We run the central stores of a public health-supply agency, where staff push castored racks of goods to the packing lines. We invite designs for a low-profile automated vehicle that drives under a rack, lifts it and carries it.

1. Supply 200 vehicles a year, in the middle price class.
2. Carry 600 kg, rack included, at 1 m/s or more.
3. Fit our racks: 1,050 mm clear between the legs, underside 290 mm above the floor. Each rests on two crossbeams, centred 790 mm apart on most racks and 1,200 mm on older ones.
4. Lift the rack's castors at least 20 mm clear within 10 s, and hold the load if power or a drive part fails.
5. Turn on the spot, unladen, within a 1,900 mm circle.
6. Keep traction on our floors: level overall, with hollows up to 10 mm deep between points 1.2 m apart, and 5 mm lips at joints. It must also start from rest against a lip.
7. Detect people in every direction of travel, to ISO 3691-4, and stop within 1.2 m from full speed.
8. Let no hand reach the moving lift from outside.
9. Work an 8-hour shift on a 48 V battery. Recharge at our docks, whose two copper shoes sit on the lane's centre line, minus 109 mm and plus 163 mm above the floor, at 40 A.
10. Read our floor codes on the lane's centre line, and the codes under each rack, 220 mm either side of its middle.
11. Weigh less than 300 kg, the limit of our workshop hoists.
12. With a flat battery, it must still roll out with its rack on board.
13. Our own staff must be able to change a drive wheel with hand tools. Wear parts must be open to competing suppliers.

**Design reasoning**

**What the racks and floor demand**

The payload weighs 600 x 9.81 = 5,890 N, or 1,470 N at each of four lifting points. I budget 220 kg for the vehicle, but size drives and brakes at 245 kg, so 845 kg loaded. The hard cases are a hollow under the driven wheels, a start against a lip, and a stop with an older rack, whose beams bear far from the middle.

**Decisions**

1. **Two driven wheels at mid-length.** They turn the vehicle about its own centre, and its corners stay within 1,660 mm. A steered wheel at one end with a fixed axle 600 mm from the middle at the other would swing the far corner through about 2,750 mm.

2. **A body hinged over the drive axle.** A rigid frame on four castors would hang its driven wheels over a 10 mm hollow. A sprung axle in a rigid frame presses no harder when loaded. The 1,270 N start against a lip needs 2,120 N on the wheels at a friction of 0.6, nearly the empty vehicle's whole weight. With a hinge, each section stands on two castors and the shared axle, so payload presses the wheels down. A 10 mm hollow bends the body by about 2 degrees; the hinge allows 3 each way.

3. **The hinge 185 mm up.** This is about midway between the deck at 255 and the wheel arch's crown at 121. At 3 degrees the seam closes by 70 x sin 3° = 3.7 mm, so a 5 mm seam is enough. A hinge at axle height would close it by 9.4 mm. Two springs below the hinge, compressed 24 mm at 35 N/mm, push the sections apart with about 840 N each. Their 220 Nm adds some 730 N to the axle.

4. **Four lift bars, not one platform.** A platform would bridge the hinge and lock it. Each 452 x 90 x 10 mm S355 bar rocks 1.5 degrees each way on a 12 mm pin, so a stiff rack leaves the body free to bend. Rubber pads reach from 249 to 639 mm from the middle and catch both beam spacings.

5. **Pins 394 mm from the middle, castors at 600.** The drive axle takes (600 - 394) / 600 = 34% of the payload. Pins directly over the lift screws, at 444, would give 26%.

6. **Lead screws instead of a scissor.** A scissor folded to 10 degrees needs 5.7 times its load, about 33 kN. Each section has two Tr 24 x 5 screws, tied by one toothed belt to one 200 W motor, so both bars rise together. The motor gives 0.64 Nm x 30 at 87%; on screws of 36% efficiency that lifts 7,600 N, against 3,100 N needed. The 4.2 degree lead angle holds the load without belt or brake while thread friction exceeds 0.074. A lead nut whose thread strips would let its bar fall by up to 60 mm, so a safety nut is bolted under each. Its own thread has 1.2 mm of play and carries nothing until then. The lead nut is 35 mm long to leave it room: 1,550 N, half of a section's load, presses the lead nut's thread at 1.3 MPa, and would press the safety nut's 16 mm at 2.9 MPa.

7. **Guides take the offset.** Two 25 mm posts steady each bar. A load at a pad's end puts 1.7 kN on each bush: 2.7 MPa over 25 x 25 mm.

8. **Wheel drive.** A 400 W servo with a 20:1 planetary reducer gives 1.27 x 20 x 0.92 = 23 Nm at 150 rpm, or 1.18 m/s on a 150 mm wheel. Assuming 2% rolling resistance and 0.35 m/s² of acceleration, each wheel needs 17 Nm. Starting in reverse against a lip asks 1,530 N, or 57 Nm a wheel, against a 60 Nm peak. That margin is thin, so the peak torque of motor and driver together must be confirmed before release. The reducer's bearing is rated at 4 kN radial and carries about 1.9 kN standing loaded; blows at lips are to be tested.

9. **A gentle safety stop.** Ramping down over 1.5 s takes 0.79 m/s², so 670 N of braking. With 790 mm beams I estimate 1,890 N of grip; with 1,200 mm beams, 880 N. A much harder stop would slide under an older rack.

10. **Closed lifts.** A 62 mm apron under each bar keeps the deck opening closed, but for a 4 mm gap, throughout the 60 mm stroke. Sheet screens stand behind the side windows, and covers close the two rear ones. The front ones stay open for the side scanners. There a hand could pass through the 71 mm between shell and screen and round the screen's end, so plates across that space close it, with feet under them on the frame. The plates are welded to the shell, whose lower flanges could not pass plates on the screens.

11. **Leads across the hinge.** Power crosses on the right and signals on the left, through entries centred 13 mm below the hinge axis, where bending hardly stretches them. Each hood's leads end in one plug that mates as the hood comes down.

**Making 200 a year**

- Frames: laser-cut S355 and S235 plate, mostly 5 mm, folded and welded. Guide tubes are bored and screw stools faced afterwards in one set-up, so welding distortion does not tilt the lifts. The rails' shelves are notched 114 mm wide to let the cutter in.
- Shells: 2 mm DC01, laser-cut, folded, welded and powder-coated. Hand-met edges are dressed first.
- Drive brackets and hinge arms: 12 and 20 mm S355 plate, with their bearing and reducer seats bored.
- Hubs: turned 6061 with moulded polyurethane treads. The tread mould is the main dedicated tool.
- Screw seats, spring seats and hinge pins: turned C45; the pins are ground.
- Bought: motors, reducers, screws, belts, bearings, castors, battery, sensors and controls. The wheel flange follows ISO 9409-1; belt and bearings are catalogue sizes. Lead-screw ends, lead nuts, safety nuts and safety edges are made to order.

**Assembly and service**

1. Weld, machine and coat both frames.
2. Fit castors, safety edges, end scanners, wheel drives and hinge arms.
3. Fit lift screws, gearmotors and belts, then covers, guides, carriers and bars. Each safety nut has eight holes for six screws. Held against the lead nut, it turns freely through about 86 degrees, and is bolted on at the hole nearest the middle of that turn: one hole further moves the thread by 0.6 mm.
4. Fit side screens, side scanners, shell pillars and locating pins.
5. Pin the sections together, then drop in the springs and tension them with one screw each. Slacken those screws before parting the hinge.
6. Fit electronics and battery; lay the harness.
7. Lower the wired shells onto their pins and plugs, screw them to the pillars, then close the deck panels.

For a wheel change, jack the vehicle and remove six screws. The wheel moves 3 mm outward, inside a 4.5 mm gap, and drops clear with the hoods on. The battery lifts out through the rear deck panel's opening. When a bar can be raised by hand 0.3 mm further than when new, its lead nut and safety nut are due for change.

**Check against the brief**

1. Volume: the processes suit 200 a year. Price class: not costed; a priced parts list has to show it.
2. 600 kg at 1 m/s: 1.18 m/s by calculation; to be tested loaded.
3. Rack fit: met. The vehicle is 910 mm wide for a gap of 1,050 mm and 260 mm high for one of 290 mm, and the pads reach both beam spacings.
4. Lift: met by calculation with 790 mm beams; clearance to be tested with 1,200 mm beams. The full 60 mm takes 7.2 s. With the switches stopping 2 mm before each end, the castors clear by 28 mm, or by about 22 mm under older racks, whose beams tip the bars 1.5 degrees onto their stops; the bending of bars, carriers and guide posts takes more, and has to be worked out against the 20 mm required. Holding without a brake is to be tested. Holding after a lead nut's thread strips is met by calculation: the safety nut takes the load after 0.9 mm at most (half its 1.2 mm of play, and 0.3 mm for its setting).
5. Turning circle: met, under 1,660 mm of the 1,900 mm allowed.
6. Floor: the hinge's swing covers the hollows; grip in them is to be tested. Starting against a lip is to be tested with 790 mm beams and **missed with 1,200 mm beams**, which put no payload on the drive axle. Those racks must take a lip rolling: 0.3 m/s carries 38 J, and the lip asks 18 J. If one stops against a lip, may it back off and take a run, or would you move the older racks' crossbeams to 790 mm?
7. Stopping: 1.02 m by calculation (0.13 m response, 0.89 m ramp); to be tested. **Detection to ISO 3691-4: missed as laid out.** Each scanner has room for 50 x 50 x 74 mm, while safety-rated units start near 80 x 80 x 95 mm. The ends and flanks need more room before release.
8. Hand access: met at the deck's openings, but **missed above them**, where the 30 mm between pad and rack closes unguarded. Before release, the lifts must be made to stand still while anyone is within arm's reach of the rack, even at the vehicle's corners, where the scanners' fields leave up to 0.6 m unseen, and behind the rack's legs, which block their view; the scanners' number, places and fields for this have to be worked out, and a busy aisle will delay lifting. Met at the side windows: the rear ones are covered, and the plates beside the front ones leave gaps of about 4 mm, or 8 mm where the shell's folds and welds are 4 mm out, too narrow for a hand. To be tested from below.
9. Shift: 48 V x 40 Ah = 1,920 Wh, or 240 W on average; to be tested. Driving loaded at full speed without pause would exceed that: rolling takes 212 W through the reducers, and the computer alone 30 W. We need your share of driving and standing to work out the shift's energy. Dock contacts: met at 109 and 163 mm. Charging at 40 A: not yet shown; the battery's maker must allow a one-hour charge, and the heating of contacts, leads and plug is to be measured.
10. Codes: cameras stand within 1 mm of the required places; reading is to be tested.
11. Mass: estimated at 220 kg; to be weighed. Eye bolts can replace the shell screws for hoisting.
12. Flat battery: to be tested. A 24 V pack on the service port feeds the brake release. The lifts have no hand drive, so the rack stays raised.
13. Wheel change: to be tested, as only 1.5 mm is left at the hood for its folding and welding errors. Its locating slot allows 4 mm, which could trap the wheel, so the hood's walls must be held within 1.5 mm there or the gap widened. Competing supply: met for catalogue parts; the made-to-order parts and the moulded drive wheels need open drawings.

Other weak spots: battery current passes twice through the rear hood's plug, up to 63 A on contacts rated at 100 A; their temperature has to be checked. If one castor takes its section's whole end load on a lip, it briefly sees 3.3 kN against a 250 kg rating, or 2.45 kN; that needs a test, and a stronger castor unless the maker allows such blows.

The model does not yet include the changes required before release: it still has too little room for safety-rated scanners, and no scanner arrangement that keeps the lifts still near people.

design.py (build123d, millimetres) builds the pieces and their assembly, and ends with product, the parts list, where each made piece names the folder of its shop programs. Its other words: bodies: what moves as one, the first standing still; joins: how the copies of a body hold; joints: a tree, each at 0 in the pose drawn; stops: copies that meet at the end of a range; couples: gears, screws, belts and cables; rolls: how it runs on the floor; springs: their two ends; cables: drawn only; order: each copy with the way it comes from, and how far; show: about six seconds of the product at work; along: threaded on before the wire is fixed; bends: pressed aside as the other moves; carries: the load of its use; yearly: how many are made in a year; spec: the ratings, loads, sizes and flows of such a product; drives: what moves each axis; tools: tool points with their payload. Part 1 of 4:

FILE: design.py
"""Low-profile rack-lifting AGV: two hinged sections, two drive wheels, four casters and four lift bars.

Each section is laid out as the front one, from the seam toward +x; the rear one is turned half round.
"""

import math
import re
from collections import defaultdict
from contextlib import contextmanager
from functools import cache
from itertools import pairwise, product as pairs

from build123d import *


BOTH = (-1, 1)  # right, left
UP, DOWN, AHEAD, BACK, LEFT, RIGHT = (0, 0, 1), (0, 0, -1), (1, 0, 0), (-1, 0, 0), (0, 1, 0), (0, -1, 0)
STANDING = (Align.CENTER, Align.CENTER, Align.MIN)
HANGING = (Align.CENTER, Align.CENTER, Align.MAX)
CLEAR = {3: 3.4, 4: 4.5, 5: 5.5, 6: 6.6, 8: 9, 10: 11}  # clearance holes, ISO 273
PITCH = {3: 0.5, 4: 0.7, 5: 0.8, 6: 1, 8: 1.25, 10: 1.5, 12: 1.75}
CLINCH = {3: (4.2, 6.3, 1.5), 4: (5.4, 7.9, 2)}  # self-clinching nuts: hole, body, height
LEAD_IN, SUNK_HEAD = 0.5, 2.24  # an ISO 10642 head is 2.24 diameters across


def grid(xs, ys):
    return list(pairs(xs, ys))


def about(centre, half):
    return centre - half, centre + half


def ring(pcd, angles, x=0, y=0):
    return [(x + pcd / 2 * math.cos(math.radians(a)), y + pcd / 2 * math.sin(math.radians(a))) for a in angles]


CORNERS = (45, 135, 225, 315)

# Body
END, SIDE, DECK = 700, 450, 255
BEVEL, SEAM, SKIN = 20, 5, 2  # the hinge closes the seam by 3.7 at most
WALL_TOP, DECK_END, DECK_SIDE = DECK - BEVEL, END - BEVEL, SIDE - BEVEL
WELD_GAP = 0.1
EDGE_BREAK = 0.3  # on the cut edges that a hand meets: machined on hubs and plates, dressed by hand (0.2 to 0.5) on thin and folded sheet
EDGE_LOW, EDGE_TOP, EDGE_T, EDGE_PROUD, EDGE_ROUND = 22, 70, 15, 5, 14
HEM = EDGE_TOP + 1  # the shell's lower edge
ARCH_R, ARCH_Z = 85, 36
PLATE = 5  # the load-bearing plates of the frame
BASE = EDGE_LOW + 2
FLOOR = BASE + PLATE
SKIRT_T, SKIRT_FROM, SKIRT_BEVEL, EDGE_LEAD = 3, 92, 14, (0, 50)  # the steel band behind the safety edge
SKIRT_END, SKIRT_SIDE = END + EDGE_PROUD - EDGE_T, SIDE + EDGE_PROUD - EDGE_T
LIP_X, LIP_W = 95, 40  # the hood's lower flanges
HOOD_PIN_X, HOOD_PIN_Y, HOOD_PIN_D, HOOD_PIN_L = (135, 635), 425, 10, 54  # they locate the hood by its flanges
HOOD_PINS, HOOD_PIN_PLAY, HOOD_PIN_CONE, HOOD_PIN_TAP = grid(HOOD_PIN_X, about(0, HOOD_PIN_Y)), 0.3, (6, 7), 14
HOOD_FLOAT = 4  # each way: what six folds and the welding may put between the hood's two flanges
CORNER_RELIEF = (8, 5)  # where the deck's folds meet
WINDOW_X, WINDOW_Z, WINDOW = 451, 180, (310, 60)
COVER = (320, 84)
WINDOW_SCREWS = grid(about(0, 134), about(0, 37))
VENT, VENTS = (62, 4), grid((389, 471, 553), (89, 104))
NUMBER_AT, NUMBER_PLATE = (188, 149), (100, 97, 1)
EARTH_STUD = (245, 94)
PANEL_X, PANEL, PANEL_GAP = 221, (338, 440, 3), 1
PANEL_SCREWS = grid(about(0, 121), about(0, 213))
LEDGE_LAP, LEDGE_T, LEDGE_LOBE = 14, 5, 28
# Four pillars carry each hood. For hoisting, M8 eye bolts (140 kg each) take the place of the screws in their tops, under the deck panels
PILLARS, PILLAR_D, PILLAR_TAP = grid((80, 372), about(0, 211)), 16, 20
DECK_BEAM, DECK_BEAM_X = (30, 3, 850), 6  # angle under the deck's free edge: leg, wall, length
CAMERA_WINDOW, CAMERA_SCREWS = (28, 64), grid(about(0, 23), (0,))
WELL_X, WELL_Y = 417, 200
RACK_SENSOR_AT, RACK_WINDOW = (190, -320), (16, 40)

# Wells
STOP_AT, STOP_DISC = (606, 150), 60
BUTTONS, SELECTORS = grid((604,), (95, 45)), grid((528,), (135, 82, 29))
GAUGE_AT, GAUGE_BODY, GAUGE_SCREWS = (461, 115), (32, 62), grid((0,), about(0, 37))
DISPLAY_AT, DISPLAY_BODY, DISPLAY_SCREWS = (567, -46), (104, 88), grid(about(0, 59), about(0, 40))
ANTENNAS = grid((670,), about(0, 95))
HATCH_X, HATCH = 545, (194, 244, 6)
HATCH_SCREWS = grid(about(HATCH_X, 87), about(0, 112))
BREAKER_AT, BREAKER_BODY, BREAKER_SCREWS = (541, -50), (46, 76), grid((0,), about(0, 45))
DRAIN_AT = (436, -100)

# End faces, as (y, z)
LAMPS, LENSES, LAMP_SCREWS = grid(about(0, 335), (92,)), grid(about(0, 18), (0,)), grid(about(0, 41), (0,))
SCANNER_Y, SCANNER_Z, SCANNER_WINDOW = (0, 156), 76, (70, 163)  # front, rear; the window's width and top
SPEAKER_AT, SPEAKER_D, SPEAKER_SCREWS = (220, 126), 72, grid(about(0, 36), about(0, 36))
CHARGE_Z, CHARGE_BLOCK, CHARGE_WINDOW = 136, (130, 126, 10), (104, 96)
CHARGE_SCREWS = grid(about(0, 59), (-56, 0, 56))
CONTACT, CONTACT_Z, CONTACT_SCREWS, CONTACT_SLEEVE = (84, 22, 6), about(0, 27), about(0, 26), 8
SOCKET_AT, SOCKET_WINDOW, SOCKET_SCREWS = (-207, 162), (120, 62), grid(about(0, 66), (0,))
LINK_AT, LINK_WINDOW, LINK_SCREWS = (-173, 84), (56, 18), grid(about(0, 35), (0,))
PORT_AT, PORT_WINDOW, PORT_SCREWS = (-341, 170), (78, 66), grid(about(0, 45), (0,))
NETWORK_SOCKETS, (PENDANT_AT, BRAKE_KEY_AT) = grid(about(0, 18), (14,)), grid(about(0, 18), (-15,))  # on the service port

# Lift bars
LIFT_X, LIFT_Y = 444, 328
STROKE = 60
BAR, BAR_GAP, PAD, PAD_ROUND = (452, 90, 10), 4, (390, 80, 5), 3
BAR_LOW = DECK - BAR[2]
BAR_SCREW_X, BAR_SCREW_Y = 208, 30
BAR_SCREWS = grid(about(0, BAR_SCREW_X), about(0, BAR_SCREW_Y))

# Wheel
WHEEL_D, WHEEL_W, HUB_D, TREAD_ROUND = 150, 50, 114, 5
AXLE = WHEEL_D / 2
FLANGE_PCD, FLANGE_PILOT, FLANGE_FACE, PILOT_DEPTH = 31.5, 40, 19.5, 3  # ISO 9409-1-31.5, M5
DOWEL_ANGLE = 135
WHEEL_SCREWS, WHEEL_DOWEL = ring(FLANGE_PCD, (0, 45, 90, 180, 225, 270)), ring(FLANGE_PCD, (DOWEL_ANGLE,))
HUB_BORE, HUB_SINK, HUB_DOWEL, HUB_DOWEL_TIGHT = 9.5, 5.5, 6.8, 4.98  # the dowel is pressed home in the hub and ends level with its back
# The pilot centres the hub and the dowel only clocks it: its diamond head bears on two lands, and leaves 0.06 each way toward the pilot.
DIAMOND_D, DIAMOND_LAND, DIAMOND_WAIST, DIAMOND_L = 4.97, 1.2, 3.4, PILOT_DEPTH + LEAD_IN

# Frame
RAIL_Y, RAIL_X, SHELF, SHELF_Y = 375, (56, 665), 170, 290
RAIL_IN = RAIL_Y - PLATE
SHELF_FROM, RAIL_BEND = 182, 1.5  # S355 takes a radius of 1.5 thicknesses
NOTCH_ROUND, RELIEF_W = 16, 20  # the web carries alone where the fold ends, so the lift's notch and the fold's relief run out round
RIB_X = {"front": (138, 205), "rear": (205,)}
HAND_WINDOW = (70, 30), 51  # in the rail behind each pulley, for laying the belt on: size, height
BELT_HATCH, BELT_HATCH_Z, BELT_HATCH_SCREWS = (86, 60), 61, grid(about(0, 30), (22,))  # shuts that window; its screws stand above the skirt
SILL_X, SILL_TOP, EAR_Y, EAR_W, GROMMET_Z, GROMMET_HOLE = 62, 69, 245, 70, 172, 46
ENTRIES = {"power": (7, [(0, 9), (-8, -5), (8, -5)]), "signal": (5, [p for p in grid((-10, 0, 10), (-10, 0, 10)) if any(p)])}  # cable diameter, places
EARTH_SCREWS, EARTH_POINT = {"right": (-136, 55), "left": (136, 55)}, (520, 0)  # on the sill; on the base
SIDE_SCREEN_X, SIDE_SCREEN_Z = (SHELF_FROM, RAIL_X[1]), (138, 250)  # keeps a hand in a side window out of the lift; screwed on after the frame is machined
SIDE_SCREW_Z = 147
SIDE_SCREEN_SCREWS = grid((222, 370, 528, 630), (SIDE_SCREW_Z,))
REACH_X, REACH_GAP = (270, 650), 4  # plates in the front hood, and feet under them, bar the way from a side window round the screen's ends
ROOT_BOLTS, ROOT_DOWELS, ROOT_X, ROOT_TOP = grid((120, 162), (85, 165)), grid((120, 162), (125,)), (103, 177), 182
DOWEL_TIGHT, DOWEL_FREE = 7.98, 8.1  # for an 8 m6 dowel: reamed in the bracket, drilled in the rail
CASTER_X, CASTER_Y, CASTER_D, CASTER_H, CASTER_TRAIL, CASTER_WELL = 600, 228, 80, 108, 28, 156  # as far out as the scanner in front of their bridge allows
CASTER_PLATE, CASTER_BOLTS = (80, 100, 6), grid(about(0, 30), about(0, 40))
BRIDGE_W, BRIDGE_H = 94, 40
BRIDGE_TOP, BRIDGE_SCREW_Z = CASTER_H + PLATE, 134
STOOL_W, STOOL_L, STOOL_TOP, STOOL_STOCK = 100, 2 * (RAIL_IN - LIFT_Y), 75, 0.5
STOOL_FACE, STOOL_CUTTER, SHELF_NOTCH = (90, 64), 50, 114  # only this patch is faced after welding, so the cutter stays 10 from the rail's web
BRACKET_SHEET = 3

# Drive and hinge
BRACKET_T, BRACKET_SHIM, ARM_T = 12, 2, 20  # the shim keeps the bracket clear of the rear rail
DRIVE_Y = RAIL_Y + BRACKET_SHIM
REDUCER_PILOT, REDUCER_SCREWS, REDUCER_L = 64, ring(79, [22.5 + 45 * k for k in range(8)]), 82
MOTOR_SQUARE, MOTOR_PILOT, MOTOR_SHAFT, MOTOR_SCREWS = 60, 50, 14, ring(70, CORNERS)  # 60 mm servo flange
DRIVE_MOTOR_L, LIFT_MOTOR_L, GEAR_RATIO = 150, 120, 20
HINGE_Z, HINGE_SWING, PIN_D, PIN_HEAD, PIN_SCREWS = 185, 3, 20, (48, 6), ring(35, (90, 210, 330))
PIN_PLAY, PIN_RELIEF, PIN_NECK, WASHER_BORE = 0.03, 3, 18, PIN_D + 0.3  # the shank is 20 f7
# Each pin runs in one spherical plain bearing, ISO 12240-1 GE 20, which is free to 2.5 degrees, so the lean of the welded rails does not bind it.
SPHERICAL_D, SPHERICAL_W, SPHERE_D, SPHERE_W = 35, 12, 29, 16  # outer ring; inner ring
SPHERICAL_SEAT = SPHERICAL_D - 0.02
ARM_SHOULDER, ARM_EYE = (SPHERE_W - SPHERICAL_W) / 2, 31  # the outer ring lies against this shoulder, the inner ring level with the arm's face
BORE_CLIP_T, BORE_CLIP_SLOT, BORE_CLIP_GROOVE = 1.5, 1.6, 37  # DIN 472 35 x 1.5
SPHERE_Z = ARM_SHOULDER + SPHERICAL_W / 2
WASHER = (24, BRACKET_SHIM + PLATE + SPHERE_Z - SPHERE_W / 2)  # outside, thickness
# A shoulder screw in each drive bracket meets the ends of a slot in the rear rail: 4.9 kN each when the loaded casters hang in the air.
HINGE_STOP, SHOULDER_D, STOP_SHOULDER, STOP_PLAY = (92, 58), 12, 20, 0.3
STOP_ARM = Vector(HINGE_STOP) - Vector(0, HINGE_Z)
STOP_SLOT = round(2 * STOP_ARM.length * math.sin(math.radians(HINGE_SWING)) + SHOULDER_D, 1), SHOULDER_D + 2 * STOP_PLAY
CLIP_T, CLIP_SLOT, CLIP_GROOVE = 1.2, 1.3, 19  # DIN 471 20 x 1.2
SHIM = (28, PIN_D, 1)  # DIN 988, chosen at assembly for 0.2 of end play
PIN_GROOVE = BRACKET_T + 2 * WASHER[1] + SPHERE_W + SHIM[2] + 0.1
PIN_L = PIN_GROOVE + 5
# Two springs of 35 N/mm push the sills apart, 130 below the hinge, with 845 N each (605 to 1085 over its swing): 220 Nm, which presses the drive wheels down.
SPRING_Y, SPRING_Z, SPRING_D, SPRING_WIRE, SPRING_COILS, SPRING_FREE = 107, 55, 40, 5.6, 7, 102
SPRING_FLANGE, SPRING_SPIGOT, SPRING_SOCKET = (42, 6), (28, 16), (10.2, 16)  # of each seat: diameter, height
SPRING_LEAD_IN, SILL_LOBE = 1, 44
SPRING_PEG, SPRING_JACK = 20, 55  # M10 screws in the sills: the short one centres the front seat, the long one, run home, drives the rear seat forward
SPRING_X = SPRING_JACK - SILL_X - PLATE - SPRING_SOCKET[1] + SPRING_FLANGE[1], SILL_X - SPRING_FLANGE[1]
SPRING_FITTED, SPRING_SCREWS = SPRING_X[1] - SPRING_X[0], grid(about(0, SPRING_Y), (SPRING_Z,))

# Lift
SCREW_D, SCREW_LEAD, JOURNAL, SCREW_END = 24, 5, 15, 12  # Tr 24 x 5: its lead angle of 4.2 degrees holds the load without belt or brake
FLOAT = 0.5  # seats, nuts and posts are lined up within this before their screws are tightened
SEAT_FLANGE, SEAT_D, SEAT_H, SEAT_PILOT, SEAT_SCREWS = (78, 7), 54, 39, 4, ring(68, (30, 150, 210, 330))
SEAT_FLATS = 60  # across the flange, so that it lies within the stool's faced patch
BALL_RACE, TAPER_RACE = (32, 9), (42, 15.75, 14.25)  # 6002; 30302: outside, its shoulder, its width
SEAT_WEB, CUP_SHOULDER, END_PLAY = (28, 4), 36, 0.2  # the web's bore and thickness; the 6002 stands clear of it and takes no thrust
SEAL_RING, SEAL_H = (22, 17, 13), 7  # the seal runs on a ground ring, which is also the cone's shoulder
LOW_WASHER, TOP_WASHER = (30, SEAL_RING[1], 3), (30, 5)  # the nut lands on these, so an overrun loads the screw alone
BALL_Z, CUP_Z = STOOL_TOP - SEAT_PILOT, STOOL_TOP + TAPER_RACE[1]
CONE_Z, SCREW_SHOULDER = CUP_Z + 1.25, CUP_Z + TAPER_RACE[2]
BEARING_SPACER = (20, JOURNAL + 0.2, CONE_Z - BALL_Z - BALL_RACE[1])
THREAD_FROM = SCREW_SHOULDER + SEAL_RING[2] + LOW_WASHER[2]
NUT_D, NUT_H, NUT_FLANGE, NUT_SCREWS = 36, 25, (58, 10), ring(47, (45, 90, 135, 225, 270, 315))
SAFETY_NUT_H, SAFETY_NUT_HOLES = 16, ring(47, range(0, 360, 45))  # one hole further moves its thread by 0.6 against the lead nut's
NUT_Z = THREAD_FROM + SAFETY_NUT_H + NUT_FLANGE[1]
SCREW_TOP, SCREW_TAP = NUT_Z + NUT_H + STROKE, 18
SLEEVE_D, SLEEVE_SCREWS = 58, ring(47, CORNERS)
CARRIER, CARRIER_Z, CARRIER_BOSS, CARRIER_END = (440, 56, 12), 204, 80, (26, 80)
CARRIER_TOP = CARRIER_Z + CARRIER[2]
POST_D, POST_REACH, POST_TAP, POST_VENT = 25, CASTER_X - LIFT_X, 24, 16
POST_L = CARRIER_Z - FLOOR - 2
# The guide tubes are bored after welding, in the set-up that faces the stools. A load at a pad's end puts 1.7 kN on each bush: 2.7 MPa.
GUIDE_TUBE, GUIDE_BUSH = (35, 27, POST_L), (28, POST_D + 0.04, 25)  # outside, bore, length
GUIDE_PRESS = 0.06  # a wrapped bush is so much larger than its seat
POST_UNDER = 0.03  # 25 f7, the shaft for an ISO 3547 bush, whose bore closes as it is pressed in
GUIDE_SEAT = STROKE + 2  # from the tube's foot: the lower bush still holds the raised post
GUIDES = grid(about(LIFT_X, POST_REACH), about(0, LIFT_Y))
# Each bar rocks on a pin between steel stops, so a stiff rack does not lock the body hinge. The pin stands inboard of the screw,
# which brings 34% of the payload onto the drive wheels. Two buffers keep the empty bar level.
PIVOT_X, BAR_SWING, PIVOT_BLOCK, PIVOT_SCREWS = -50, HINGE_SWING / 2, (45, 25, 46.5), grid(about(0, 15), (0,))
PIVOT_Z, PIVOT_BUSH, PIVOT_SHOULDER = CARRIER_TOP + PIVOT_BLOCK[1] / 2, (14, 12, 20, 1), 60  # seat, length, flange, wall
CHEEK_W, CHEEK_R, CHEEK_T, CHEEK_GAP = 44, 10.5, 10, 49
BAR_STOP_D, BAR_RISE = 16, BAR_LOW - CARRIER_TOP
BAR_STOPS = {end: round(BAR_RISE - (BAR_SCREW_X - e * PIVOT_X + BAR_STOP_D / 2) * math.tan(math.radians(BAR_SWING)) - 0.03, 1) for end, e in [("Inner", -1), ("Outer", 1)]}
BUFFER, BUFFERS = (20, BAR_RISE + 1, 2, 10), grid((PIVOT_X - 85, PIVOT_X + 135), (0,))  # diameter, free height, plate, stud
GUARD_H, GUARD_HOLE = STROKE + 2, 20  # closes the deck's opening over the whole stroke and swing
BELT_PITCH, BELT_TEETH, BELT_W, BELT_BACK, BELT_LAND = 5, 323, 15, 1.17, 0.57  # HTD 5M-1615-15
SCREW_TEETH, MOTOR_TEETH, IDLER_D, IDLER_H = 30, 20, 30, 30
SCREW_R, MOTOR_R, IDLER_R = SCREW_TEETH * BELT_PITCH / math.tau, MOTOR_TEETH * BELT_PITCH / math.tau, IDLER_D / 2 + BELT_BACK
PULLEY_Z, PULLEY_L, BELT_Z = 37, 28, 47  # a new belt passes under the pulleys
IDLERS = grid((LIFT_X - SCREW_R - IDLER_R,), about(0, MOTOR_R + IDLER_R))
INNER_RUN = LIFT_Y - MOTOR_R - IDLER_R
OMEGA_RUN = (BELT_PITCH * BELT_TEETH - 2 * LIFT_Y - 2 * INNER_RUN - math.pi * (2 * SCREW_R + MOTOR_R + IDLER_R)) / 2
GEARMOTOR_X = IDLERS[0][0] - OMEGA_RUN
BELT_COVER_X, BELT_COVER_TOP, BELT_COVER_FOOT, BELT_COVER_SCREWS = (402, 478), 72, (22, 200), grid((490,), about(0, 80))
MOUNT_L, MOUNT_W, MOUNT_FOOT, MOUNT_TOP = 76, 84, 30, 73
MOUNT_SCREWS, ANGLE_SCREWS, ANGLE_PILOT = grid(about(0, 38), about(0, 61)), ring(52, CORNERS), 40
ANGLE_AXIS, ANGLE_REACH, ANGLE_NECK = 76, 81, 62
JACK_X, JACK_Z, JACK_LUG, JACK_L = 394, 84, (16, 10), 35  # a screw in this lug pushes the gearmotor along its slots, and keeps it there
LIMIT_AT, LIMIT_SCREWS, LIMIT_EARLY, LIMIT_SLOT = (360, -266), grid((-18,), about(0, 12)), 2, 3
LIMIT_Z = BAR_LOW - GUARD_H + LIMIT_EARLY, BAR_LOW - GUARD_H + STROKE - LIMIT_EARLY  # the lower edge of the bar's guard trips them before each stop

# Electrics
SPACER_H = 10
TRAY_X, TRAY, TRAY_Z = 189, (218, 544, 5), FLOOR + SPACER_H
TRAY_TOP = TRAY_Z + TRAY[2]
TRAY_POSTS = grid(about(TRAY_X, 99), (-188, 17, 197))
LONG_EARS = grid(about(0, 81), (0,))
DRIVERS, DRIVER = grid((TRAY_X,), (-155, -109, -63, -17)), (150, 34, 90)
CONVERTER_AT, CONVERTER = (TRAY_X, 54), (150, 56, 42)
COMPUTER_AT, COMPUTER = (TRAY_X, 236), (150, 56, 104)
CONTACTOR_AT, CONTACTOR, CONTACTOR_EARS = (122, -232), (46, 46, 62), grid(about(0, 30), (0,))
FUSE_BOX_AT, FUSE_BOX, FUSE_BOX_EARS = (230, -226), (104, 72, 44), grid(about(0, 58), (0,))
BOARD_AT, BOARD, BOARD_HOLES = (TRAY_X, 140), (170, 100, 1.6), grid((-80, 0, 80), about(0, 45))
BOARD_Z, HEADER_H, SUPPLY_HEADER_H = TRAY_TOP + SPACER_H, 10, 13  # Micro-Fit 3.0; Mini-Fit Jr.
HEADERS = dict(zip(("precharge", "rescue", "coil", "rear box", "torque off", "computer", "safety", "front box", "release", "supply"), grid((-64, -32, 0, 32, 64), about(0, 33))))
BRIDGE_BOX, BRIDGE_EARS = (70, 96, 30), grid((0,), about(0, 54))
IO_Y, SAFETY_Y, RADIO_Y = 0, -121, 121
BATTERY_X, BATTERY, STRAP_Y, STRAP_W, STRAP_SCREW = 193, (190, 380, 185), about(0, 140), 40, 111  # it lifts out through the deck panel's opening
STRAP_PAD, STRAP_PADS, STRAP_GAP = (12, 4), grid(about(0, 75), (0,)), 3
CAMERA_HAT, CAMERA_BAR = (120, FLOOR, 170, 24, BRACKET_SHEET), 50  # width, foot level, top, feet, thickness
FLOOR_CAMERA, FLOOR_CAMERA_TOP, FLOOR_CAMERA_SCREWS, CAMERA_FEET = (56, 56, 58), CAMERA_HAT[2], grid((0,), about(0, 18)), grid((0,), about(0, 73))
FLOOR_VIEW = 90  # the lens is 99 above the floor and sees 120 of it
SCANNER, SCANNER_HEAD, SCANNER_SCREWS = (50, 50, 30), (44, 44), grid(about(0, 17), (7, 23))  # base; the head's diameter and height
SCANNER_PLATE, SCANNER_EARS = (100, 70, BRACKET_SHEET), about(0, 41)
SCANNER_BACK = CASTER_X + BRIDGE_W / 2 + SCANNER_PLATE[2]
SCANNER_X = SCANNER_BACK + SCANNER[0] / 2  # the base ends level with the wall, 5 behind the safety edge's face, and the head 8 behind it
# A scanner behind each of the front section's side windows watches that flank, 160 above the floor
SIDE_SCANNER_X, SIDE_SCANNER_Z, SIDE_PLATE_T, SIDE_LIP_GAP = 540, 98, 5, 70  # the gap in the hood's flange drops over it
SIDE_PLATE_Y = RAIL_Y + SKIN + SPACER_H
SIDE_SCANNER_Y = SIDE_PLATE_Y + SIDE_PLATE_T + SCANNER[0] / 2
SIDE_EAR_X, SIDE_EAR_H, SIDE_EAR_SCREWS = (572, 622), 18, grid((582, 600), (SIDE_SCREW_Z,))
SIDE_GROMMET_Z, SIDE_GROMMET = 56, (20, 23, 5)  # for its lead: hole in the rail, rim, cable
# All leads of a hood end in one plug, which meets its socket as the hood comes down.
DOCK_X, DOCK_Y, DOCK, DOCK_Z, DOCK_EARS, DOCK_PAD = 505, {"front": -155, "rear": 155}, (60, 80), 153, grid(about(0, 36), (0,)), (88, 30, 6)
DOCK_TOP, DOCK_SOCKET_H, DOCK_INSERT, DOCK_NECK = WALL_TOP - SKIN - DOCK_PAD[2], 32, (44, 64, 14), 8
DOCK_BRACKET_W, DOCK_WINDOW, DOCK_SCREWS = 96, (50, 66), about(0, 28)
DUCT, DUCT_X, DUCT_Y, DUCT_WALL = (90, 60, 40), 435, 140, 1.5  # the cables cross the belt in these
TIE_HOLE = 6.5  # for push-mount cable ties
BRIDGE_TIES, TRAY_TIES, BASE_TIES = (-260, -70, 70, 260), grid(about(TRAY_X, 99), (-130, -40, 60, 150)), grid((110, 240, 330), about(0, 260))
RACK_EARS = grid((0,), about(0, 24))
PLUG_H, EAR_T, BEZEL_T, DISC_T, SCREEN_SUNK = 12, 3, 3, 1, 2


# ---------------------------------------------------------------- sketches that many pieces share


def bent(points, t, radius=1):
    """Section of a bent sheet: one face follows the points, the metal lies to their left; the inside radius is in thicknesses."""
    line = [Vector(*p) for p in points]
    ways = [(b - a).normalized() for a, b in pairwise(line)]
    lefts = [Vector(-w.Y, w.X) for w in ways]
    mitres = [lefts[0], *((a + b) / (1 + a.dot(b)) for a, b in pairwise(lefts)), lefts[-1]]
    back = [p + m * t for p, m in zip(line, mitres)]
    with BuildSketch() as section:
        Polygon(*line, *back[::-1], align=None)
        for near, far, (a, b) in zip(line[1:-1], back[1:-1], pairwise(ways)):
            outer, inner = (near, far) if a.cross(b).Z > 0 else (far, near)
            fillet(section.vertices().sort_by_distance(outer)[0], (radius + 1) * t)
            fillet(section.vertices().sort_by_distance(inner)[0], radius * t)
    return section.sketch


def hat(width, low, top, foot, t):
    """Section of a hat bracket that stands on its two feet; width and top are its outside."""
    w = width / 2
    return bent([(w + foot, low + t), (w, low + t), (w, top), (-w, top), (-w, low + t), (-w - foot, low + t)], t)


def dots(points, d, at=(0, 0)):
    """Round holes of one size."""
    with BuildSketch() as holes:
        with Locations(*[(at[0] + x, at[1] + y) for x, y in points]):
            Circle(d / 2)
    return holes.sketch


def span(xs, ys, r=0):
    """A rectangle between two x and two y."""
    w, h = abs(xs[1] - xs[0]), abs(ys[1] - ys[0])
    with BuildSketch() as shape:
        with Locations((sum(xs) / 2, sum(ys) / 2)):
            RectangleRounded(w, h, r) if r else Rectangle(w, h)
    return shape.sketch


def opening(at, size, r=2, play=0):
    return span(about(at[0], size[0] / 2 + play), about(at[1], size[1] / 2 + play), r)


def turned(points):
    """Half section of a round piece, as (radius, z)."""
    with BuildSketch(Plane.XZ) as section:
        Polygon(*points, align=None)
    return section.sketch


def plate(outline, t):
    with BuildPart() as flat:
        extrude(outline, amount=t)
    return flat.part


# ---------------------------------------------------------------- shells


def hood(front):
    section = [(SIDE - LIP_W, HEM), (SIDE, HEM), (SIDE, WALL_TOP), (DECK_SIDE, DECK)]
    pin_hole = HOOD_PIN_D + HOOD_PIN_PLAY
    with BuildPart() as shell:
        extrude(Plane.YZ.offset(SEAM / 2) * bent(section + [(-y, z) for y, z in section[::-1]], SKIN), amount=DECK_END - SEAM / 2)
        extrude(Plane.XZ * span((0, LIP_X), (0, HEM + 2 * SKIN)), amount=SIDE, both=True, mode=Mode.SUBTRACT)
        for s in BOTH:  # by the wheel the wall runs straight down
            extrude(Plane.XY.offset(HEM) * span((SEAM / 2, LIP_X - SKIN), (s * SIDE, s * (SIDE - SKIN))), amount=2 * SKIN)
        if front:  # and so it does by the side scanners, between two bend reliefs
            extrude(Plane.XZ * span(about(SIDE_SCANNER_X, SIDE_LIP_GAP / 2), (0, HEM + 2 * SKIN)), amount=SIDE, both=True, mode=Mode.SUBTRACT)
            for s in BOTH:
                extrude(Plane.XY.offset(HEM) * span(about(SIDE_SCANNER_X, SIDE_LIP_GAP / 2 - SKIN), (s * SIDE, s * (SIDE - SKIN))), amount=2 * SKIN)
        with BuildSketch(Plane.XZ):  # through both side walls
            add(dots([(0, ARCH_Z)], 2 * ARCH_R))
            add(opening((WINDOW_X, WINDOW_Z), WINDOW))
            add(dots(WINDOW_SCREWS, CLINCH[4][0], (WINDOW_X, WINDOW_Z)))
            with Locations(*VENTS):
                SlotOverall(*VENT)
        extrude(amount=SIDE, both=True, mode=Mode.SUBTRACT)
        extrude(Plane.XZ * dots([EARTH_STUD], CLEAR[4]), amount=-SIDE, mode=Mode.SUBTRACT)
        with BuildSketch(Plane.XY.offset(DECK)):
            for s in BOTH:
                add(opening((LIFT_X, s * LIFT_Y), BAR, 3, BAR_GAP))
            add(opening((PANEL_X, 0), PANEL, 4, PANEL_GAP))
            add(span((WELL_X - SKIN - WELD_GAP, END), about(0, WELL_Y + SKIN + WELD_GAP)))
            if front:
                add(opening(RACK_SENSOR_AT, RACK_WINDOW))
        extrude(amount=-SKIN, mode=Mode.SUBTRACT)
        with BuildSketch(Plane.XY.offset(DECK)):
            with Locations(*grid((DECK_END,), about(0, DECK_SIDE - SKIN - CORNER_RELIEF[1] / 2))):
                Rectangle(*CORNER_RELIEF)
        extrude(amount=-SKIN, mode=Mode.SUBTRACT)
        with BuildSketch(Plane.XY.offset(HEM)):  # a hole and a cross slot locate the hood and set the seam; the far pins only catch a blow
            add(dots(HOOD_PINS[:1], pin_hole))
            with Locations(HOOD_PINS[1]):
                SlotCenterToCenter(2 * HOOD_FLOAT, pin_hole, rotation=90)
            add(dots(HOOD_PINS[2:], HOOD_PIN_D + 2 * HOOD_FLOAT))
        extrude(amount=SKIN, mode=Mode.SUBTRACT)
    return shell.part


@cache
def make_front_hood():
    return hood(front=True)


@cache
def make_rear_hood():
    return hood(front=False)


def end_wall(cutouts):
    """The end face with its two top bevels, two corner bevels and the facets between them."""
    fold = WALL_TOP - 2 * SKIN  # the top folds and their reliefs start at fold
    reach = BEVEL - 1.1  # each bevel stops short of the hood by its weld
    bevel_end = DECK_SIDE - SKIN  # clear of the corner fold
    lean = math.atan(math.sqrt(0.5))
    facet_w, facet_h = 24, 22
    corner = Plane((END - BEVEL / 2, SIDE - BEVEL / 2, WALL_TOP), x_dir=(1, 1, 0), z_dir=(1, -1, 0))
    facet = Plane(corner.origin, x_dir=(-1, 1, 0), z_dir=(1, 1, 1))
    with BuildPart() as wall:
        extrude(Plane.XY.offset(HEM) * bent([(END, 0), (END, DECK_SIDE), (END - reach, DECK_SIDE + reach)], SKIN), amount=fold - HEM)
        extrude(Plane.XY.offset(fold) * span((END - SKIN, END), (0, WELL_Y + WELD_GAP)), amount=WALL_TOP - fold)
        extrude(corner * bent([(0, fold - WALL_TOP), (0, 0), (-facet_h * math.sin(lean), facet_h * math.cos(lean))], SKIN), amount=facet_w / 2, both=True)
        with BuildSketch(facet):
            for s in BOTH:
                Polygon(*[(s * facet_w / 2, 1.5), (s * facet_w / 2, facet_h), (s * 0.5, facet_h)][::-s], align=None)
        extrude(amount=-SKIN, mode=Mode.SUBTRACT)
        extrude(Plane.XZ.offset(-bevel_end) * bent([(END, fold), (END, WALL_TOP), (END - reach, WALL_TOP + reach)], SKIN), amount=bevel_end - WELL_Y - SKIN - WELD_GAP)
        mirror(about=Plane.XZ)
        with BuildSketch(Plane.YZ.offset(END)):
            for at in LAMPS:
                add(dots(LENSES, 24, at))
                add(dots(LAMP_SCREWS, CLEAR[3], at))
            for cutout in cutouts:
                add(cutout)
        extrude(amount=-SKIN, mode=Mode.SUBTRACT)
    return wall.part


def scanner_window(y):
    """Open below, so that the shell drops over the scanner."""
    width, top = SCANNER_WINDOW
    return span(about(y, width / 2), (0, top), 6)


@cache
def make_front_wall():
    with BuildSketch() as grille:
        for z in range(-28, 29, 8):
            with Locations((SPEAKER_AT[0], SPEAKER_AT[1] + z)):
                SlotOverall(round(math.sqrt(SPEAKER_D**2 - 4 * z**2)), 4)
    return end_wall([scanner_window(SCANNER_Y[0]), grille.sketch, dots(SPEAKER_SCREWS, CLEAR[3], SPEAKER_AT)])


@cache
def make_rear_wall():
    with BuildSketch() as socket:
        add(opening(SOCKET_AT, SOCKET_WINDOW, 0))
        chamfer(socket.vertices(), 20)
    return end_wall([
        scanner_window(SCANNER_Y[1]),
        opening((0, CHARGE_Z), CHARGE_WINDOW), dots(CHARGE_SCREWS, CLEAR[4], (0, CHARGE_Z)),
        socket.sketch, dots(SOCKET_SCREWS, CLEAR[3], SOCKET_AT),
        opening(LINK_AT, LINK_WINDOW), dots(LINK_SCREWS, CLEAR[3], LINK_AT),
        opening(PORT_AT, PORT_WINDOW), dots(PORT_SCREWS, CLEAR[3], PORT_AT),
    ])


def well(cutouts):
    low, mouth, y = WALL_TOP - SKIN, END - SKIN - WELD_GAP, WELL_Y + SKIN
    with BuildPart() as tray:
        extrude(Plane.YZ.offset(WELL_X + SKIN) * bent([(-y, DECK), (-y, low), (y, low), (y, DECK)], SKIN), amount=mouth - WELL_X - SKIN)
        extrude(Plane.XZ * bent([(WELL_X - SKIN, DECK), (WELL_X - SKIN, low), (WELL_X + 4 * SKIN, low)], SKIN), amount=WELL_Y - 2 * SKIN, both=True)
        with BuildSketch(Plane.XZ):  # the side walls follow the end bevel
            Polygon((mouth, WALL_TOP + SKIN + WELD_GAP), (mouth, DECK), (DECK_END, DECK), align=None)
        extrude(amount=y, both=True, mode=Mode.SUBTRACT)
        with BuildSketch(Plane.XY.offset(low)):
            add(dots(ANTENNAS, 12.2))
            for cutout in cutouts:
                add(cutout)
        extrude(amount=SKIN, mode=Mode.SUBTRACT)
    return tray.part


@cache
def make_front_well():
    return well([
        dots([STOP_AT], 22.3), dots(BUTTONS, 19.2), dots(SELECTORS, 16.2),
        opening(GAUGE_AT, GAUGE_BODY, 1, 0.5), dots(GAUGE_SCREWS, CLINCH[3][0], GAUGE_AT),
        opening(DISPLAY_AT, DISPLAY_BODY, 1, 0.5), dots(DISPLAY_SCREWS, CLINCH[3][0], DISPLAY_AT),
    ])


@cache
def make_rear_well():
    return well([opening((HATCH_X, 0), HATCH, 6, -18), dots(HATCH_SCREWS, CLINCH[4][0]), dots([DRAIN_AT], 12)])


def skirt_line(start):
    """The skirt's outside, from the right wheel round the end to the left one."""
    x, y, bevel = SKIRT_END, SKIRT_SIDE, SKIRT_BEVEL
    return [(start, -y), (x - bevel, -y), (x, bevel - y), (x, y - bevel), (x - bevel, y), (start, y)]


@cache
def make_skirt():
    with BuildPart() as skirt:
        extrude(Plane.XY.offset(FLOOR) * bent(skirt_line(SKIRT_FROM), SKIRT_T), amount=EDGE_TOP - FLOOR)
        extrude(Plane.YZ.offset(SKIRT_END) * dots([EDGE_LEAD], 10), amount=-SKIRT_T, mode=Mode.SUBTRACT)
    return skirt.part


EDGE_PLUG = ((SKIRT_END - PLUG_H, *EDGE_LEAD), BACK)


@cache
def make_safety_edge():
    with BuildPart() as edge:
        extrude(Plane.XY.offset(EDGE_LOW) * bent(skirt_line(0)[::-1], EDGE_T, 2 * SKIRT_T / EDGE_T), amount=EDGE_TOP - EDGE_LOW)
        extrude(Plane.XZ * dots([(0, ARCH_Z)], 2 * ARCH_R), amount=SIDE + EDGE_PROUD, both=True, mode=Mode.SUBTRACT)
        fillet(edge.edges().filter_by(Axis.Y).group_by(Axis.Z)[0].group_by(Axis.X)[0], EDGE_ROUND)
        extrude(span((0, SKIRT_FROM), about(0, SIDE - SKIN)), amount=EDGE_TOP, mode=Mode.SUBTRACT)  # clear of the wheel as the hinge swings
        extrude(Plane(EDGE_PLUG[0], z_dir=BACK) * dots([(0, 0)], 8), amount=-PLUG_H)
    return edge.part


@cache
def make_hood_pin():
    r, (tip, cone) = HOOD_PIN_D / 2, HOOD_PIN_CONE
    with BuildPart() as pin:
        revolve(turned([(0, 0), (r, 0), (r, HOOD_PIN_L - cone), (tip / 2, HOOD_PIN_L), (0, HOOD_PIN_L)]), Axis.Z)
        extrude(dots([(0, 0)], 5), amount=HOOD_PIN_TAP, mode=Mode.SUBTRACT)
    return pin.part


@cache
def make_ledge():
    pillars = [(x - PANEL_X, y) for x, y in PILLARS]
    with BuildPart() as ledge:
        with BuildSketch():
            add(opening((0, 0), PANEL, 6, LEDGE_LAP))
            add(opening((0, 0), PANEL, 6, -LEDGE_LAP), mode=Mode.SUBTRACT)
            add(dots(pillars, LEDGE_LOBE))
            add(dots(PANEL_SCREWS, 3), mode=Mode.SUBTRACT)
        extrude(amount=LEDGE_T)
        with Locations(*[(x, y, LEDGE_T) for x, y in pillars]):
            CounterSinkHole(CLEAR[8] / 2, SUNK_HEAD * 8 / 2, counter_sink_angle=90)
    return ledge.part


@cache
def make_deck_beam():
    """Its heel is the y axis."""
    leg, wall, length = DECK_BEAM
    with BuildPart() as beam:
        with BuildSketch(Plane.XZ):
            add(span((0, leg), (0, wall)))
            add(span((0, wall), (0, leg)))
        extrude(amount=length / 2, both=True)
    return beam.part


PILLAR_L = DECK - SKIN - LEDGE_T - FLOOR


@cache
def make_pillar():
    with BuildPart() as pillar:
        Cylinder(PILLAR_D / 2, PILLAR_L, align=STANDING)
        with Locations(Rot(180, 0, 0), Pos(0, 0, PILLAR_L)):
            CounterSinkHole(4, 4 + LEAD_IN, PILLAR_TAP, 90)
    return pillar.part


@cache
def make_deck_panel():
    with BuildPart() as panel:
        with BuildSketch():
            RectangleRounded(*PANEL[:2], 3)
            RectangleRounded(*CAMERA_WINDOW, 3, mode=Mode.SUBTRACT)
        extrude(amount=PANEL[2])
        with Locations(*[(x, y, PANEL[2]) for x, y in PANEL_SCREWS + CAMERA_SCREWS]):
            CounterSinkHole(CLEAR[3] / 2, SUNK_HEAD * 3 / 2, counter_sink_angle=90)
    return panel.part


@cache
def make_window_cover():
    with BuildPart() as cover:
        with BuildSketch():
            RectangleRounded(*COVER, 2)
            add(dots(WINDOW_SCREWS, CLEAR[4]), mode=Mode.SUBTRACT)
        extrude(amount=SKIN)
    return cover.part


@cache
def make_number_plate():
    return plate(opening((0, 0), NUMBER_PLATE), NUMBER_PLATE[2])


@cache
def make_breaker_panel():
    with BuildPart() as panel:
        with BuildSketch():
            add(opening((HATCH_X, 0), HATCH, 4))
            add(opening(BREAKER_AT, BREAKER_BODY, 1, 0.5), mode=Mode.SUBTRACT)
            add(dots(BREAKER_SCREWS, 3, BREAKER_AT), mode=Mode.SUBTRACT)
        extrude(amount=HATCH[2])
        with Locations(*[(x, y, HATCH[2]) for x, y in HATCH_SCREWS]):
            CounterSinkHole(CLEAR[4] / 2, SUNK_HEAD * 4 / 2, counter_sink_angle=90)
    return panel.part


@cache
def make_charge_block():
    with BuildPart() as block:
        with BuildSketch():
            RectangleRounded(*CHARGE_BLOCK[:2], 3)
            add(dots(CHARGE_SCREWS, 4), mode=Mode.SUBTRACT)
            for x, d in zip(CONTACT_SCREWS, (CLEAR[5], CONTACT_SLEEVE + 0.2)):
                add(dots(grid((x,), CONTACT_Z), d), mode=Mode.SUBTRACT)
        extrude(amount=CHARGE_BLOCK[2])
    return block.part


@cache
def make_charge_contact():
    with BuildPart() as contact:
        extrude(opening((0, 0), CONTACT, 4), amount=CONTACT[2])
        with Locations(*[(x, 0, CONTACT[2]) for x in CONTACT_SCREWS]):
            CounterSinkHole(CLEAR[5] / 2, SUNK_HEAD * 5 / 2, counter_sink_angle=90)
    return contact.part


@cache
def make_lift_bar():
    with BuildPart() as bar:
        extrude(opening((0, 0), BAR, 3), amount=BAR[2])
        with Locations(*[(x, y, BAR[2]) for x, y in BAR_SCREWS]):
            CounterSinkHole(CLEAR[6] / 2, SUNK_HEAD * 6 / 2, counter_sink_angle=90)
    return bar.part


def bar_guard(pin_x=None):
    """One long and one short side of the apron under a bar; the pin goes in through the inboard one"""
    x, y = BAR[0] / 2, BAR[1] / 2
    with BuildPart() as guard:
        extrude(bent([(SKIN + WELD_GAP - x, -y), (x, -y), (x, y)], SKIN), amount=GUARD_H)
        if pin_x:
            extrude(Plane.XZ * dots([(pin_x, PIVOT_Z - BAR_LOW + GUARD_H)], GUARD_HOLE), amount=y, mode=Mode.SUBTRACT)
    return guard.part


@cache
def make_bar_guard():
    return bar_guard()


@cache
def make_left_guard():
    return bar_guard(PIVOT_X)


@cache
def make_right_guard():
    return bar_guard(-PIVOT_X)


@cache
def make_pad():
    return plate(opening((0, 0), PAD, PAD_ROUND), PAD[2])


# ---------------------------------------------------------------- wheel


@cache
def make_hub():
    r, pilot = HUB_D / 2, FLANGE_PILOT / 2
    with BuildPart() as hub:
        revolve(turned([(0, PILOT_DEPTH), (pilot, PILOT_DEPTH), (pilot, LEAD_IN), (pilot + LEAD_IN, 0), (r, 0), (r, WHEEL_W), (0, WHEEL_W)]), Axis.Z)
        with Locations(*[(x, y, WHEEL_W) for x, y in WHEEL_SCREWS]):
            CounterBoreHole(CLEAR[5] / 2, HUB_BORE / 2, HUB_SINK)
        extrude(Plane.XY.offset(PILOT_DEPTH) * dots(WHEEL_DOWEL, HUB_DOWEL_TIGHT), amount=HUB_DOWEL, mode=Mode.SUBTRACT)
        with Locations((*WHEEL_DOWEL[0], PILOT_DEPTH + HUB_DOWEL)):
            Cone(2.4, 0, 1.44, align=STANDING, mode=Mode.SUBTRACT)  # the drill's point
    return hub.part


@cache
def make_tread():
    with BuildPart() as tread:
        Cylinder(WHEEL_D / 2, WHEEL_W, align=STANDING)
        fillet(tread.edges().filter_by(GeomType.CIRCLE), TREAD_ROUND)
        Hole(HUB_D / 2)
    return tread.part


# ---------------------------------------------------------------- welded frames

BATTERY_SCREWS = grid(about(BATTERY_X, STRAP_SCREW), STRAP_Y)
LIMIT_FEET = [(LIMIT_AT[0] + v, LIMIT_AT[1] - u) for u, v in LIMIT_SCREWS]


def shifted(points, x, y):
    return [(x + u, y + v) for u, v in points]


def base_plate(nose, tapped, cutouts):
    half = [*nose, (RAIL_X[0] - 6, RAIL_Y), (SKIRT_FROM, RAIL_Y), *skirt_line(SKIRT_FROM)[:2:-1]]
    with BuildPart() as base:
        with BuildSketch(Plane.XY.offset(BASE)) as flat:
            Polygon(*[(x, -y) for x, y in half], *half[::-1], align=None)
            fillet([v for v in flat.vertices() if v.X > CASTER_X], 2 * SKIRT_T)
            for y in about(0, CASTER_Y):
                add(dots([(CASTER_X, y)], CASTER_WELL), mode=Mode.SUBTRACT)
                add(span((CASTER_X, END), about(y, CASTER_D / 2)), mode=Mode.SUBTRACT)
            add(dots(GUIDES, POST_VENT), mode=Mode.SUBTRACT)
            add(dots([*IDLERS, *BELT_COVER_SCREWS, EARTH_POINT], 5), mode=Mode.SUBTRACT)
            add(dots(shifted(MOUNT_SCREWS, GEARMOTOR_X, 0) + LIMIT_FEET + tapped, 5), mode=Mode.SUBTRACT)
            add(cutouts, mode=Mode.SUBTRACT)
        extrude(amount=PLATE)
        for d, points in [(5, HOOD_PINS), (8, PILLARS)]:  # the heads lie flush with the underside
            with Locations(*[Location((x, y, BASE), (180, 0, 0)) for x, y in points]):
                CounterSinkHole(CLEAR[d] / 2, SUNK_HEAD * d / 2, PLATE, 90)
    return base.part


@cache
def make_front_base():
    tongue = [(-36, 350), (RAIL_X[0] - 6, 350)]  # under the drive motors
    return base_plate(tongue, TRAY_POSTS + CAMERA_FEET, span((-FLOOR_VIEW, FLOOR_VIEW / 2), about(0, FLOOR_VIEW / 2), 15))


@cache
def make_rear_base():
    return base_plate([], BATTERY_SCREWS, dots(BASE_TIES, TIE_HOLE))

@cache
def make_left_rail():
    below_fold = SHELF - (RAIL_BEND + 1) * PLATE - 1.5
    (start, end), (root_from, root_to) = RAIL_X, ROOT_X
    root = [(start, FLOOR), (SHELF_FROM, FLOOR), (SHELF_FROM, below_fold), (root_to, below_fold), (root_to, ROOT_TOP), (root_from, ROOT_TOP), (root_from, 130), (start, SILL_TOP + 6)]
    with BuildPart() as rail:
        extrude(Plane.YZ.offset(SHELF_FROM) * bent([(RAIL_Y, FLOOR), (RAIL_Y, SHELF), (SHELF_Y, SHELF)], PLATE, RAIL_BEND), amount=end - SHELF_FROM)
        with BuildSketch(Plane.XZ.offset(-RAIL_Y)):
            Polygon(*root, align=None)
        extrude(amount=PLATE)
        with BuildSketch(Plane.XZ.offset(-RAIL_Y)):
            add(span((root_to, root_to + RELIEF_W), (below_fold, SHELF)))
            add(dots([(root_to + RELIEF_W / 2, below_fold)], RELIEF_W))
        extrude(amount=SHELF - below_fold, mode=Mode.SUBTRACT)
        with BuildSketch(Plane.XZ):
            add(span(about(LIFT_X, SHELF_NOTCH / 2), (below_fold - NOTCH_ROUND, DECK), NOTCH_ROUND))  # the face mill's holder works in here, and the lift screw drops through
            add(opening((LIFT_X, HAND_WINDOW[1]), HAND_WINDOW[0], 8))
            add(dots(BELT_HATCH_SCREWS, 4, (LIFT_X, BELT_HATCH_Z)))
            add(dots(SIDE_SCREEN_SCREWS + SIDE_EAR_SCREWS, 5))  # one pair of rails serves both sections
            add(dots([(SIDE_SCANNER_X, SIDE_GROMMET_Z)], SIDE_GROMMET[0]))
            add(dots(ROOT_BOLTS, CLEAR[10]))
            add(dots(ROOT_DOWELS, DOWEL_FREE))
            with Locations(HINGE_STOP):
                SlotOverall(*STOP_SLOT, rotation=math.degrees(math.atan2(STOP_ARM.X, -STOP_ARM.Y)))
        extrude(amount=-RAIL_Y, mode=Mode.SUBTRACT)
        with BuildSketch(Plane.XY.offset(SHELF)):
            add(dots(grid(about(LIFT_X, POST_REACH), (LIFT_Y,)), GUIDE_TUBE[0] + 2 * WELD_GAP))
            add(dots(RACK_EARS, 4, (RACK_SENSOR_AT[0], -RACK_SENSOR_AT[1])))
        extrude(amount=-PLATE, mode=Mode.SUBTRACT)
    return rail.part


@cache
def make_right_rail():
    with BuildPart() as rail:
        add(mirror(make_left_rail(), Plane.XZ, mode=Mode.PRIVATE))
    return rail.part


@cache
def make_rib():
    with BuildPart() as rib:
        with BuildSketch() as flat:
            add(span((SHELF_Y + 8, RAIL_IN), (FLOOR, SHELF - PLATE)))
            chamfer(flat.vertices().group_by(Axis.X)[-1], 10)  # clear of the rail's fold and weld
        extrude(amount=PLATE)
    return rib.part


@cache
def make_sill():
    with BuildPart() as sill:
        with BuildSketch() as flat:
            add(span(about(0, RAIL_IN), (FLOOR, SILL_TOP)))
            chamfer(flat.vertices().group_by(Axis.Y)[0], 8)
            for y in about(0, EAR_Y):
                add(span(about(y, EAR_W / 2), (SILL_TOP, GROMMET_Z)))
                add(dots([(y, GROMMET_Z)], EAR_W))
                add(dots([(y, GROMMET_Z)], GROMMET_HOLE), mode=Mode.SUBTRACT)
            add(dots(SPRING_SCREWS, SILL_LOBE))
            add(dots(SPRING_SCREWS, 10), mode=Mode.SUBTRACT)
            add(dots(EARTH_SCREWS.values(), 5), mode=Mode.SUBTRACT)
        extrude(amount=PLATE)
    return sill.part


@cache
def make_bridge():
    w, top = BRIDGE_W / 2, CASTER_H + BRIDGE_H
    with BuildPart() as bridge:
        extrude(Plane.XZ * bent([(-w, top), (-w, CASTER_H), (w, CASTER_H), (w, top)], PLATE), amount=RAIL_IN, both=True)
        with BuildSketch(Plane.XY.offset(CASTER_H)):
            for y in about(0, CASTER_Y):
                add(dots(CASTER_BOLTS, CLEAR[8], (0, y)))
            for y in (IO_Y, SAFETY_Y, RADIO_Y):
                add(dots(BRIDGE_EARS, 4, (0, y)))
            add(dots(grid((LIFT_X + POST_REACH - CASTER_X,), about(0, LIFT_Y)), GUIDE_TUBE[0] + 2 * WELD_GAP))
        extrude(amount=PLATE, mode=Mode.SUBTRACT)
        for reach, middles, screws in [(w, SCANNER_Y, SCANNER_EARS), (-w, DOCK_Y.values(), DOCK_SCREWS)]:  # one bridge serves both sections
            with BuildSketch(Plane.YZ):
                for y in middles:
                    add(dots(grid(screws, (BRIDGE_SCREW_Z,)), 5, (y, 0)))
                add(dots(grid(BRIDGE_TIES, (BRIDGE_SCREW_Z,)), TIE_HOLE))
            extrude(amount=reach, mode=Mode.SUBTRACT)
    return bridge.part


def folded_stool():
    w, top = STOOL_W / 2, STOOL_TOP + STOOL_STOCK
    with BuildPart() as stool:
        extrude(Plane.XZ * bent([(w, FLOOR), (w, top), (-w, top), (-w, FLOOR)], PLATE), amount=STOOL_L / 2, both=True)
        with BuildSketch(Plane.XY.offset(top)):
            Circle(SEAT_D / 2 + FLOAT)
            add(dots(SEAT_SCREWS, 5))
        extrude(amount=-PLATE, mode=Mode.SUBTRACT)
    return stool.part


@cache
def make_stool():
    with BuildPart() as stool:
        add(folded_stool())
        extrude(Plane.XY.offset(STOOL_TOP) * opening((0, 0), STOOL_FACE, STOOL_CUTTER / 2), amount=STOOL_STOCK, mode=Mode.SUBTRACT)
    return stool.part


@cache
def make_guide_tube():
    (outside, bore, length), seat = GUIDE_TUBE, GUIDE_BUSH[0] / 2
    return round_piece([(bore / 2, 0), (outside / 2, 0), (outside / 2, length), (seat + LEAD_IN, length), (seat, length - LEAD_IN), (seat, GUIDE_SEAT), (bore / 2, GUIDE_SEAT)])


@cache
def make_side_screen():
    with BuildPart() as screen:
        with BuildSketch():
            add(span(SIDE_SCREEN_X, SIDE_SCREEN_Z, 5))
            add(dots(SIDE_SCREEN_SCREWS + SIDE_EAR_SCREWS, CLEAR[5]), mode=Mode.SUBTRACT)
        extrude(amount=SKIN)
    return screen.part


@cache
def make_reach_plate():
    """Drawn in (y, z) for the left side; its middle is z = 0, so that it also serves the right one."""
    inner, wall, low, top = RAIL_Y + SKIN + REACH_GAP, SIDE - SKIN, HEM + SKIN + WELD_GAP, DECK - SKIN - WELD_GAP
    with BuildPart() as reach:
        with BuildSketch():
            Polygon((inner, low), (wall - 2 * SKIN, low), (wall, low + 2 * SKIN), (wall, WALL_TOP - SKIN), (DECK_SIDE - SKIN, top), (inner, top), align=None)
        extrude(amount=SKIN / 2, both=True)
    return reach.part


@cache
def make_reach_foot():
    """Stands under the plate and the hood's flange, between rail and skirt."""
    with BuildPart() as foot:
        with BuildSketch() as flat:
            add(span((RAIL_Y + SKIN, SKIRT_SIDE - SKIRT_T - SKIN), (FLOOR, EDGE_TOP)))
            chamfer(flat.vertices().group_by(Axis.Y)[0], 4)  # clear of the welds
        extrude(amount=SKIN / 2, both=True)
    return foot.part


@cache
def make_jack_lug():
    width, t = JACK_LUG
    with BuildPart() as lug:
        with BuildSketch():
            add(span(about(0, width / 2), (FLOOR, JACK_Z)))
            add(dots([(0, JACK_Z)], width))
            add(dots([(0, JACK_Z)], 6), mode=Mode.SUBTRACT)
        extrude(amount=t)
    return lug.part


# ---------------------------------------------------------------- drive brackets and hinge


def hull(circles):
    """The outline that a string makes round circles (x, y, r), given anticlockwise."""
    touch = []
    for (x0, y0, r0), (x1, y1, r1) in pairwise([*circles, circles[0]]):
        a = math.atan2(y1 - y0, x1 - x0) - math.acos((r0 - r1) / math.hypot(x1 - x0, y1 - y0))
        touch += [(x0 + r0 * math.cos(a), y0 + r0 * math.sin(a)), (x1 + r1 * math.cos(a), y1 + r1 * math.sin(a))]
    with BuildSketch() as outline:
        with BuildLine():
            for k in range(0, len(touch), 2):
                run = Line(touch[k], touch[k + 1])
                TangentArc(touch[k + 1], touch[(k + 2) % len(touch)], tangent=run % 1)
        make_face()
    return outline.sketch


def lead_ins(body, *diameters):
    """The rims of the bores of these diameters."""
    return [e for e in body.edges().filter_by(GeomType.CIRCLE) if e.is_closed and any(abs(2 * e.radius - d) < 0.005 for d in diameters)]


ROOT_LOBES = [(x, z, 16) for x, z in ROOT_BOLTS]
BRACKET_CLAMPS, ARM_CLAMPS = [(72, 128), (-32, 142)], [(141, 105), (42, 172)]  # the bores are cut with the blank screwed down here


@cache
def make_drive_bracket():
    stop = (-HINGE_STOP[0], HINGE_STOP[1])
    with BuildPart() as bracket:
        with BuildSketch():
            add(hull([(0, AXLE, 48), ROOT_LOBES[2], ROOT_LOBES[3], (0, HINGE_Z, 30), (*stop, 18)]))
            add(dots([(0, AXLE)], REDUCER_PILOT), mode=Mode.SUBTRACT)
            add(dots(REDUCER_SCREWS, 4, (0, AXLE)), mode=Mode.SUBTRACT)
            add(dots([(0, HINGE_Z)], PIN_D), mode=Mode.SUBTRACT)
            add(dots(PIN_SCREWS, 5, (0, HINGE_Z)), mode=Mode.SUBTRACT)
            add(dots([*ROOT_BOLTS, stop], 10), mode=Mode.SUBTRACT)
            add(dots(ROOT_DOWELS, DOWEL_TIGHT), mode=Mode.SUBTRACT)
            add(dots(BRACKET_CLAMPS, CLEAR[8]), mode=Mode.SUBTRACT)
        extrude(amount=BRACKET_T)
        chamfer(lead_ins(bracket, REDUCER_PILOT, PIN_D), LEAD_IN)
    return bracket.part


@cache
def make_bracket_shim():
    with BuildPart() as shim:
        with BuildSketch():
            add(hull([ROOT_LOBES[k] for k in (0, 2, 3, 1)]))
            add(dots(ROOT_BOLTS, CLEAR[10]), mode=Mode.SUBTRACT)
            add(dots(ROOT_DOWELS, CLEAR[8]), mode=Mode.SUBTRACT)
        extrude(amount=BRACKET_SHIM)
    return shim.part


def hinge_arm_blank():
    with BuildPart() as arm:
        with BuildSketch():
            add(hull([(0, HINGE_Z, 30), ROOT_LOBES[0], ROOT_LOBES[2], ROOT_LOBES[3]]))
            add(dots([(0, HINGE_Z)], ARM_EYE), mode=Mode.SUBTRACT)
            add(dots(ROOT_BOLTS, 10), mode=Mode.SUBTRACT)
            add(dots(ROOT_DOWELS, DOWEL_TIGHT), mode=Mode.SUBTRACT)
            add(dots(ARM_CLAMPS, CLEAR[8]), mode=Mode.SUBTRACT)
        extrude(amount=ARM_T)
    return arm.part


@cache
def make_hinge_arm():
    with BuildPart() as arm:
        add(hinge_arm_blank())
        extrude(Plane.XY.offset(ARM_SHOULDER) * dots([(0, HINGE_Z)], SPHERICAL_SEAT), amount=ARM_T, mode=Mode.SUBTRACT)
        chamfer(max(lead_ins(arm, SPHERICAL_SEAT), key=lambda rim: rim.center().Z), LEAD_IN)
        extrude(Plane.XY.offset(ARM_SHOULDER + SPHERICAL_W) * dots([(0, HINGE_Z)], BORE_CLIP_GROOVE), amount=BORE_CLIP_SLOT, mode=Mode.SUBTRACT)
    return arm.part


def grooved_end(r, length, groove):
    """The chamfered lower end of a shaft, with its groove for a DIN 471 circlip."""
    g = CLIP_GROOVE / 2
    return [(0, -length), (r - 1, -length), (r, 1 - length), (r, -groove - CLIP_SLOT), (g, -groove - CLIP_SLOT), (g, -groove), (r, -groove)]


@cache
def make_hinge_pin():
    """z = 0 is the underside of the head."""
    r, cove, (head, h) = (PIN_D - PIN_PLAY) / 2, PIN_RELIEF / 2, PIN_HEAD
    with BuildPart() as pin:
        with BuildSketch(Plane.XZ):
            Polygon(*grooved_end(r, PIN_L, PIN_GROOVE), (r, -cove), (PIN_NECK / 2 + cove, -cove), (PIN_NECK / 2 + cove, 0), (head / 2, 0), (head / 2, h), (0, h), align=None)
            add(dots([(PIN_NECK / 2 + cove, -cove)], PIN_RELIEF), mode=Mode.SUBTRACT)  # the grinding wheel runs out here
        revolve(axis=Axis.Z)
        extrude(dots(PIN_SCREWS, CLEAR[5]), amount=h, mode=Mode.SUBTRACT)
    return pin.part


def tube(outside, bore, length):
    with BuildPart() as piece:
        Cylinder(outside / 2, length, align=STANDING)
        Hole(bore / 2)
    return piece.part


@cache
def make_thrust_washer():
    return tube(WASHER[0], WASHER_BORE, WASHER[1])
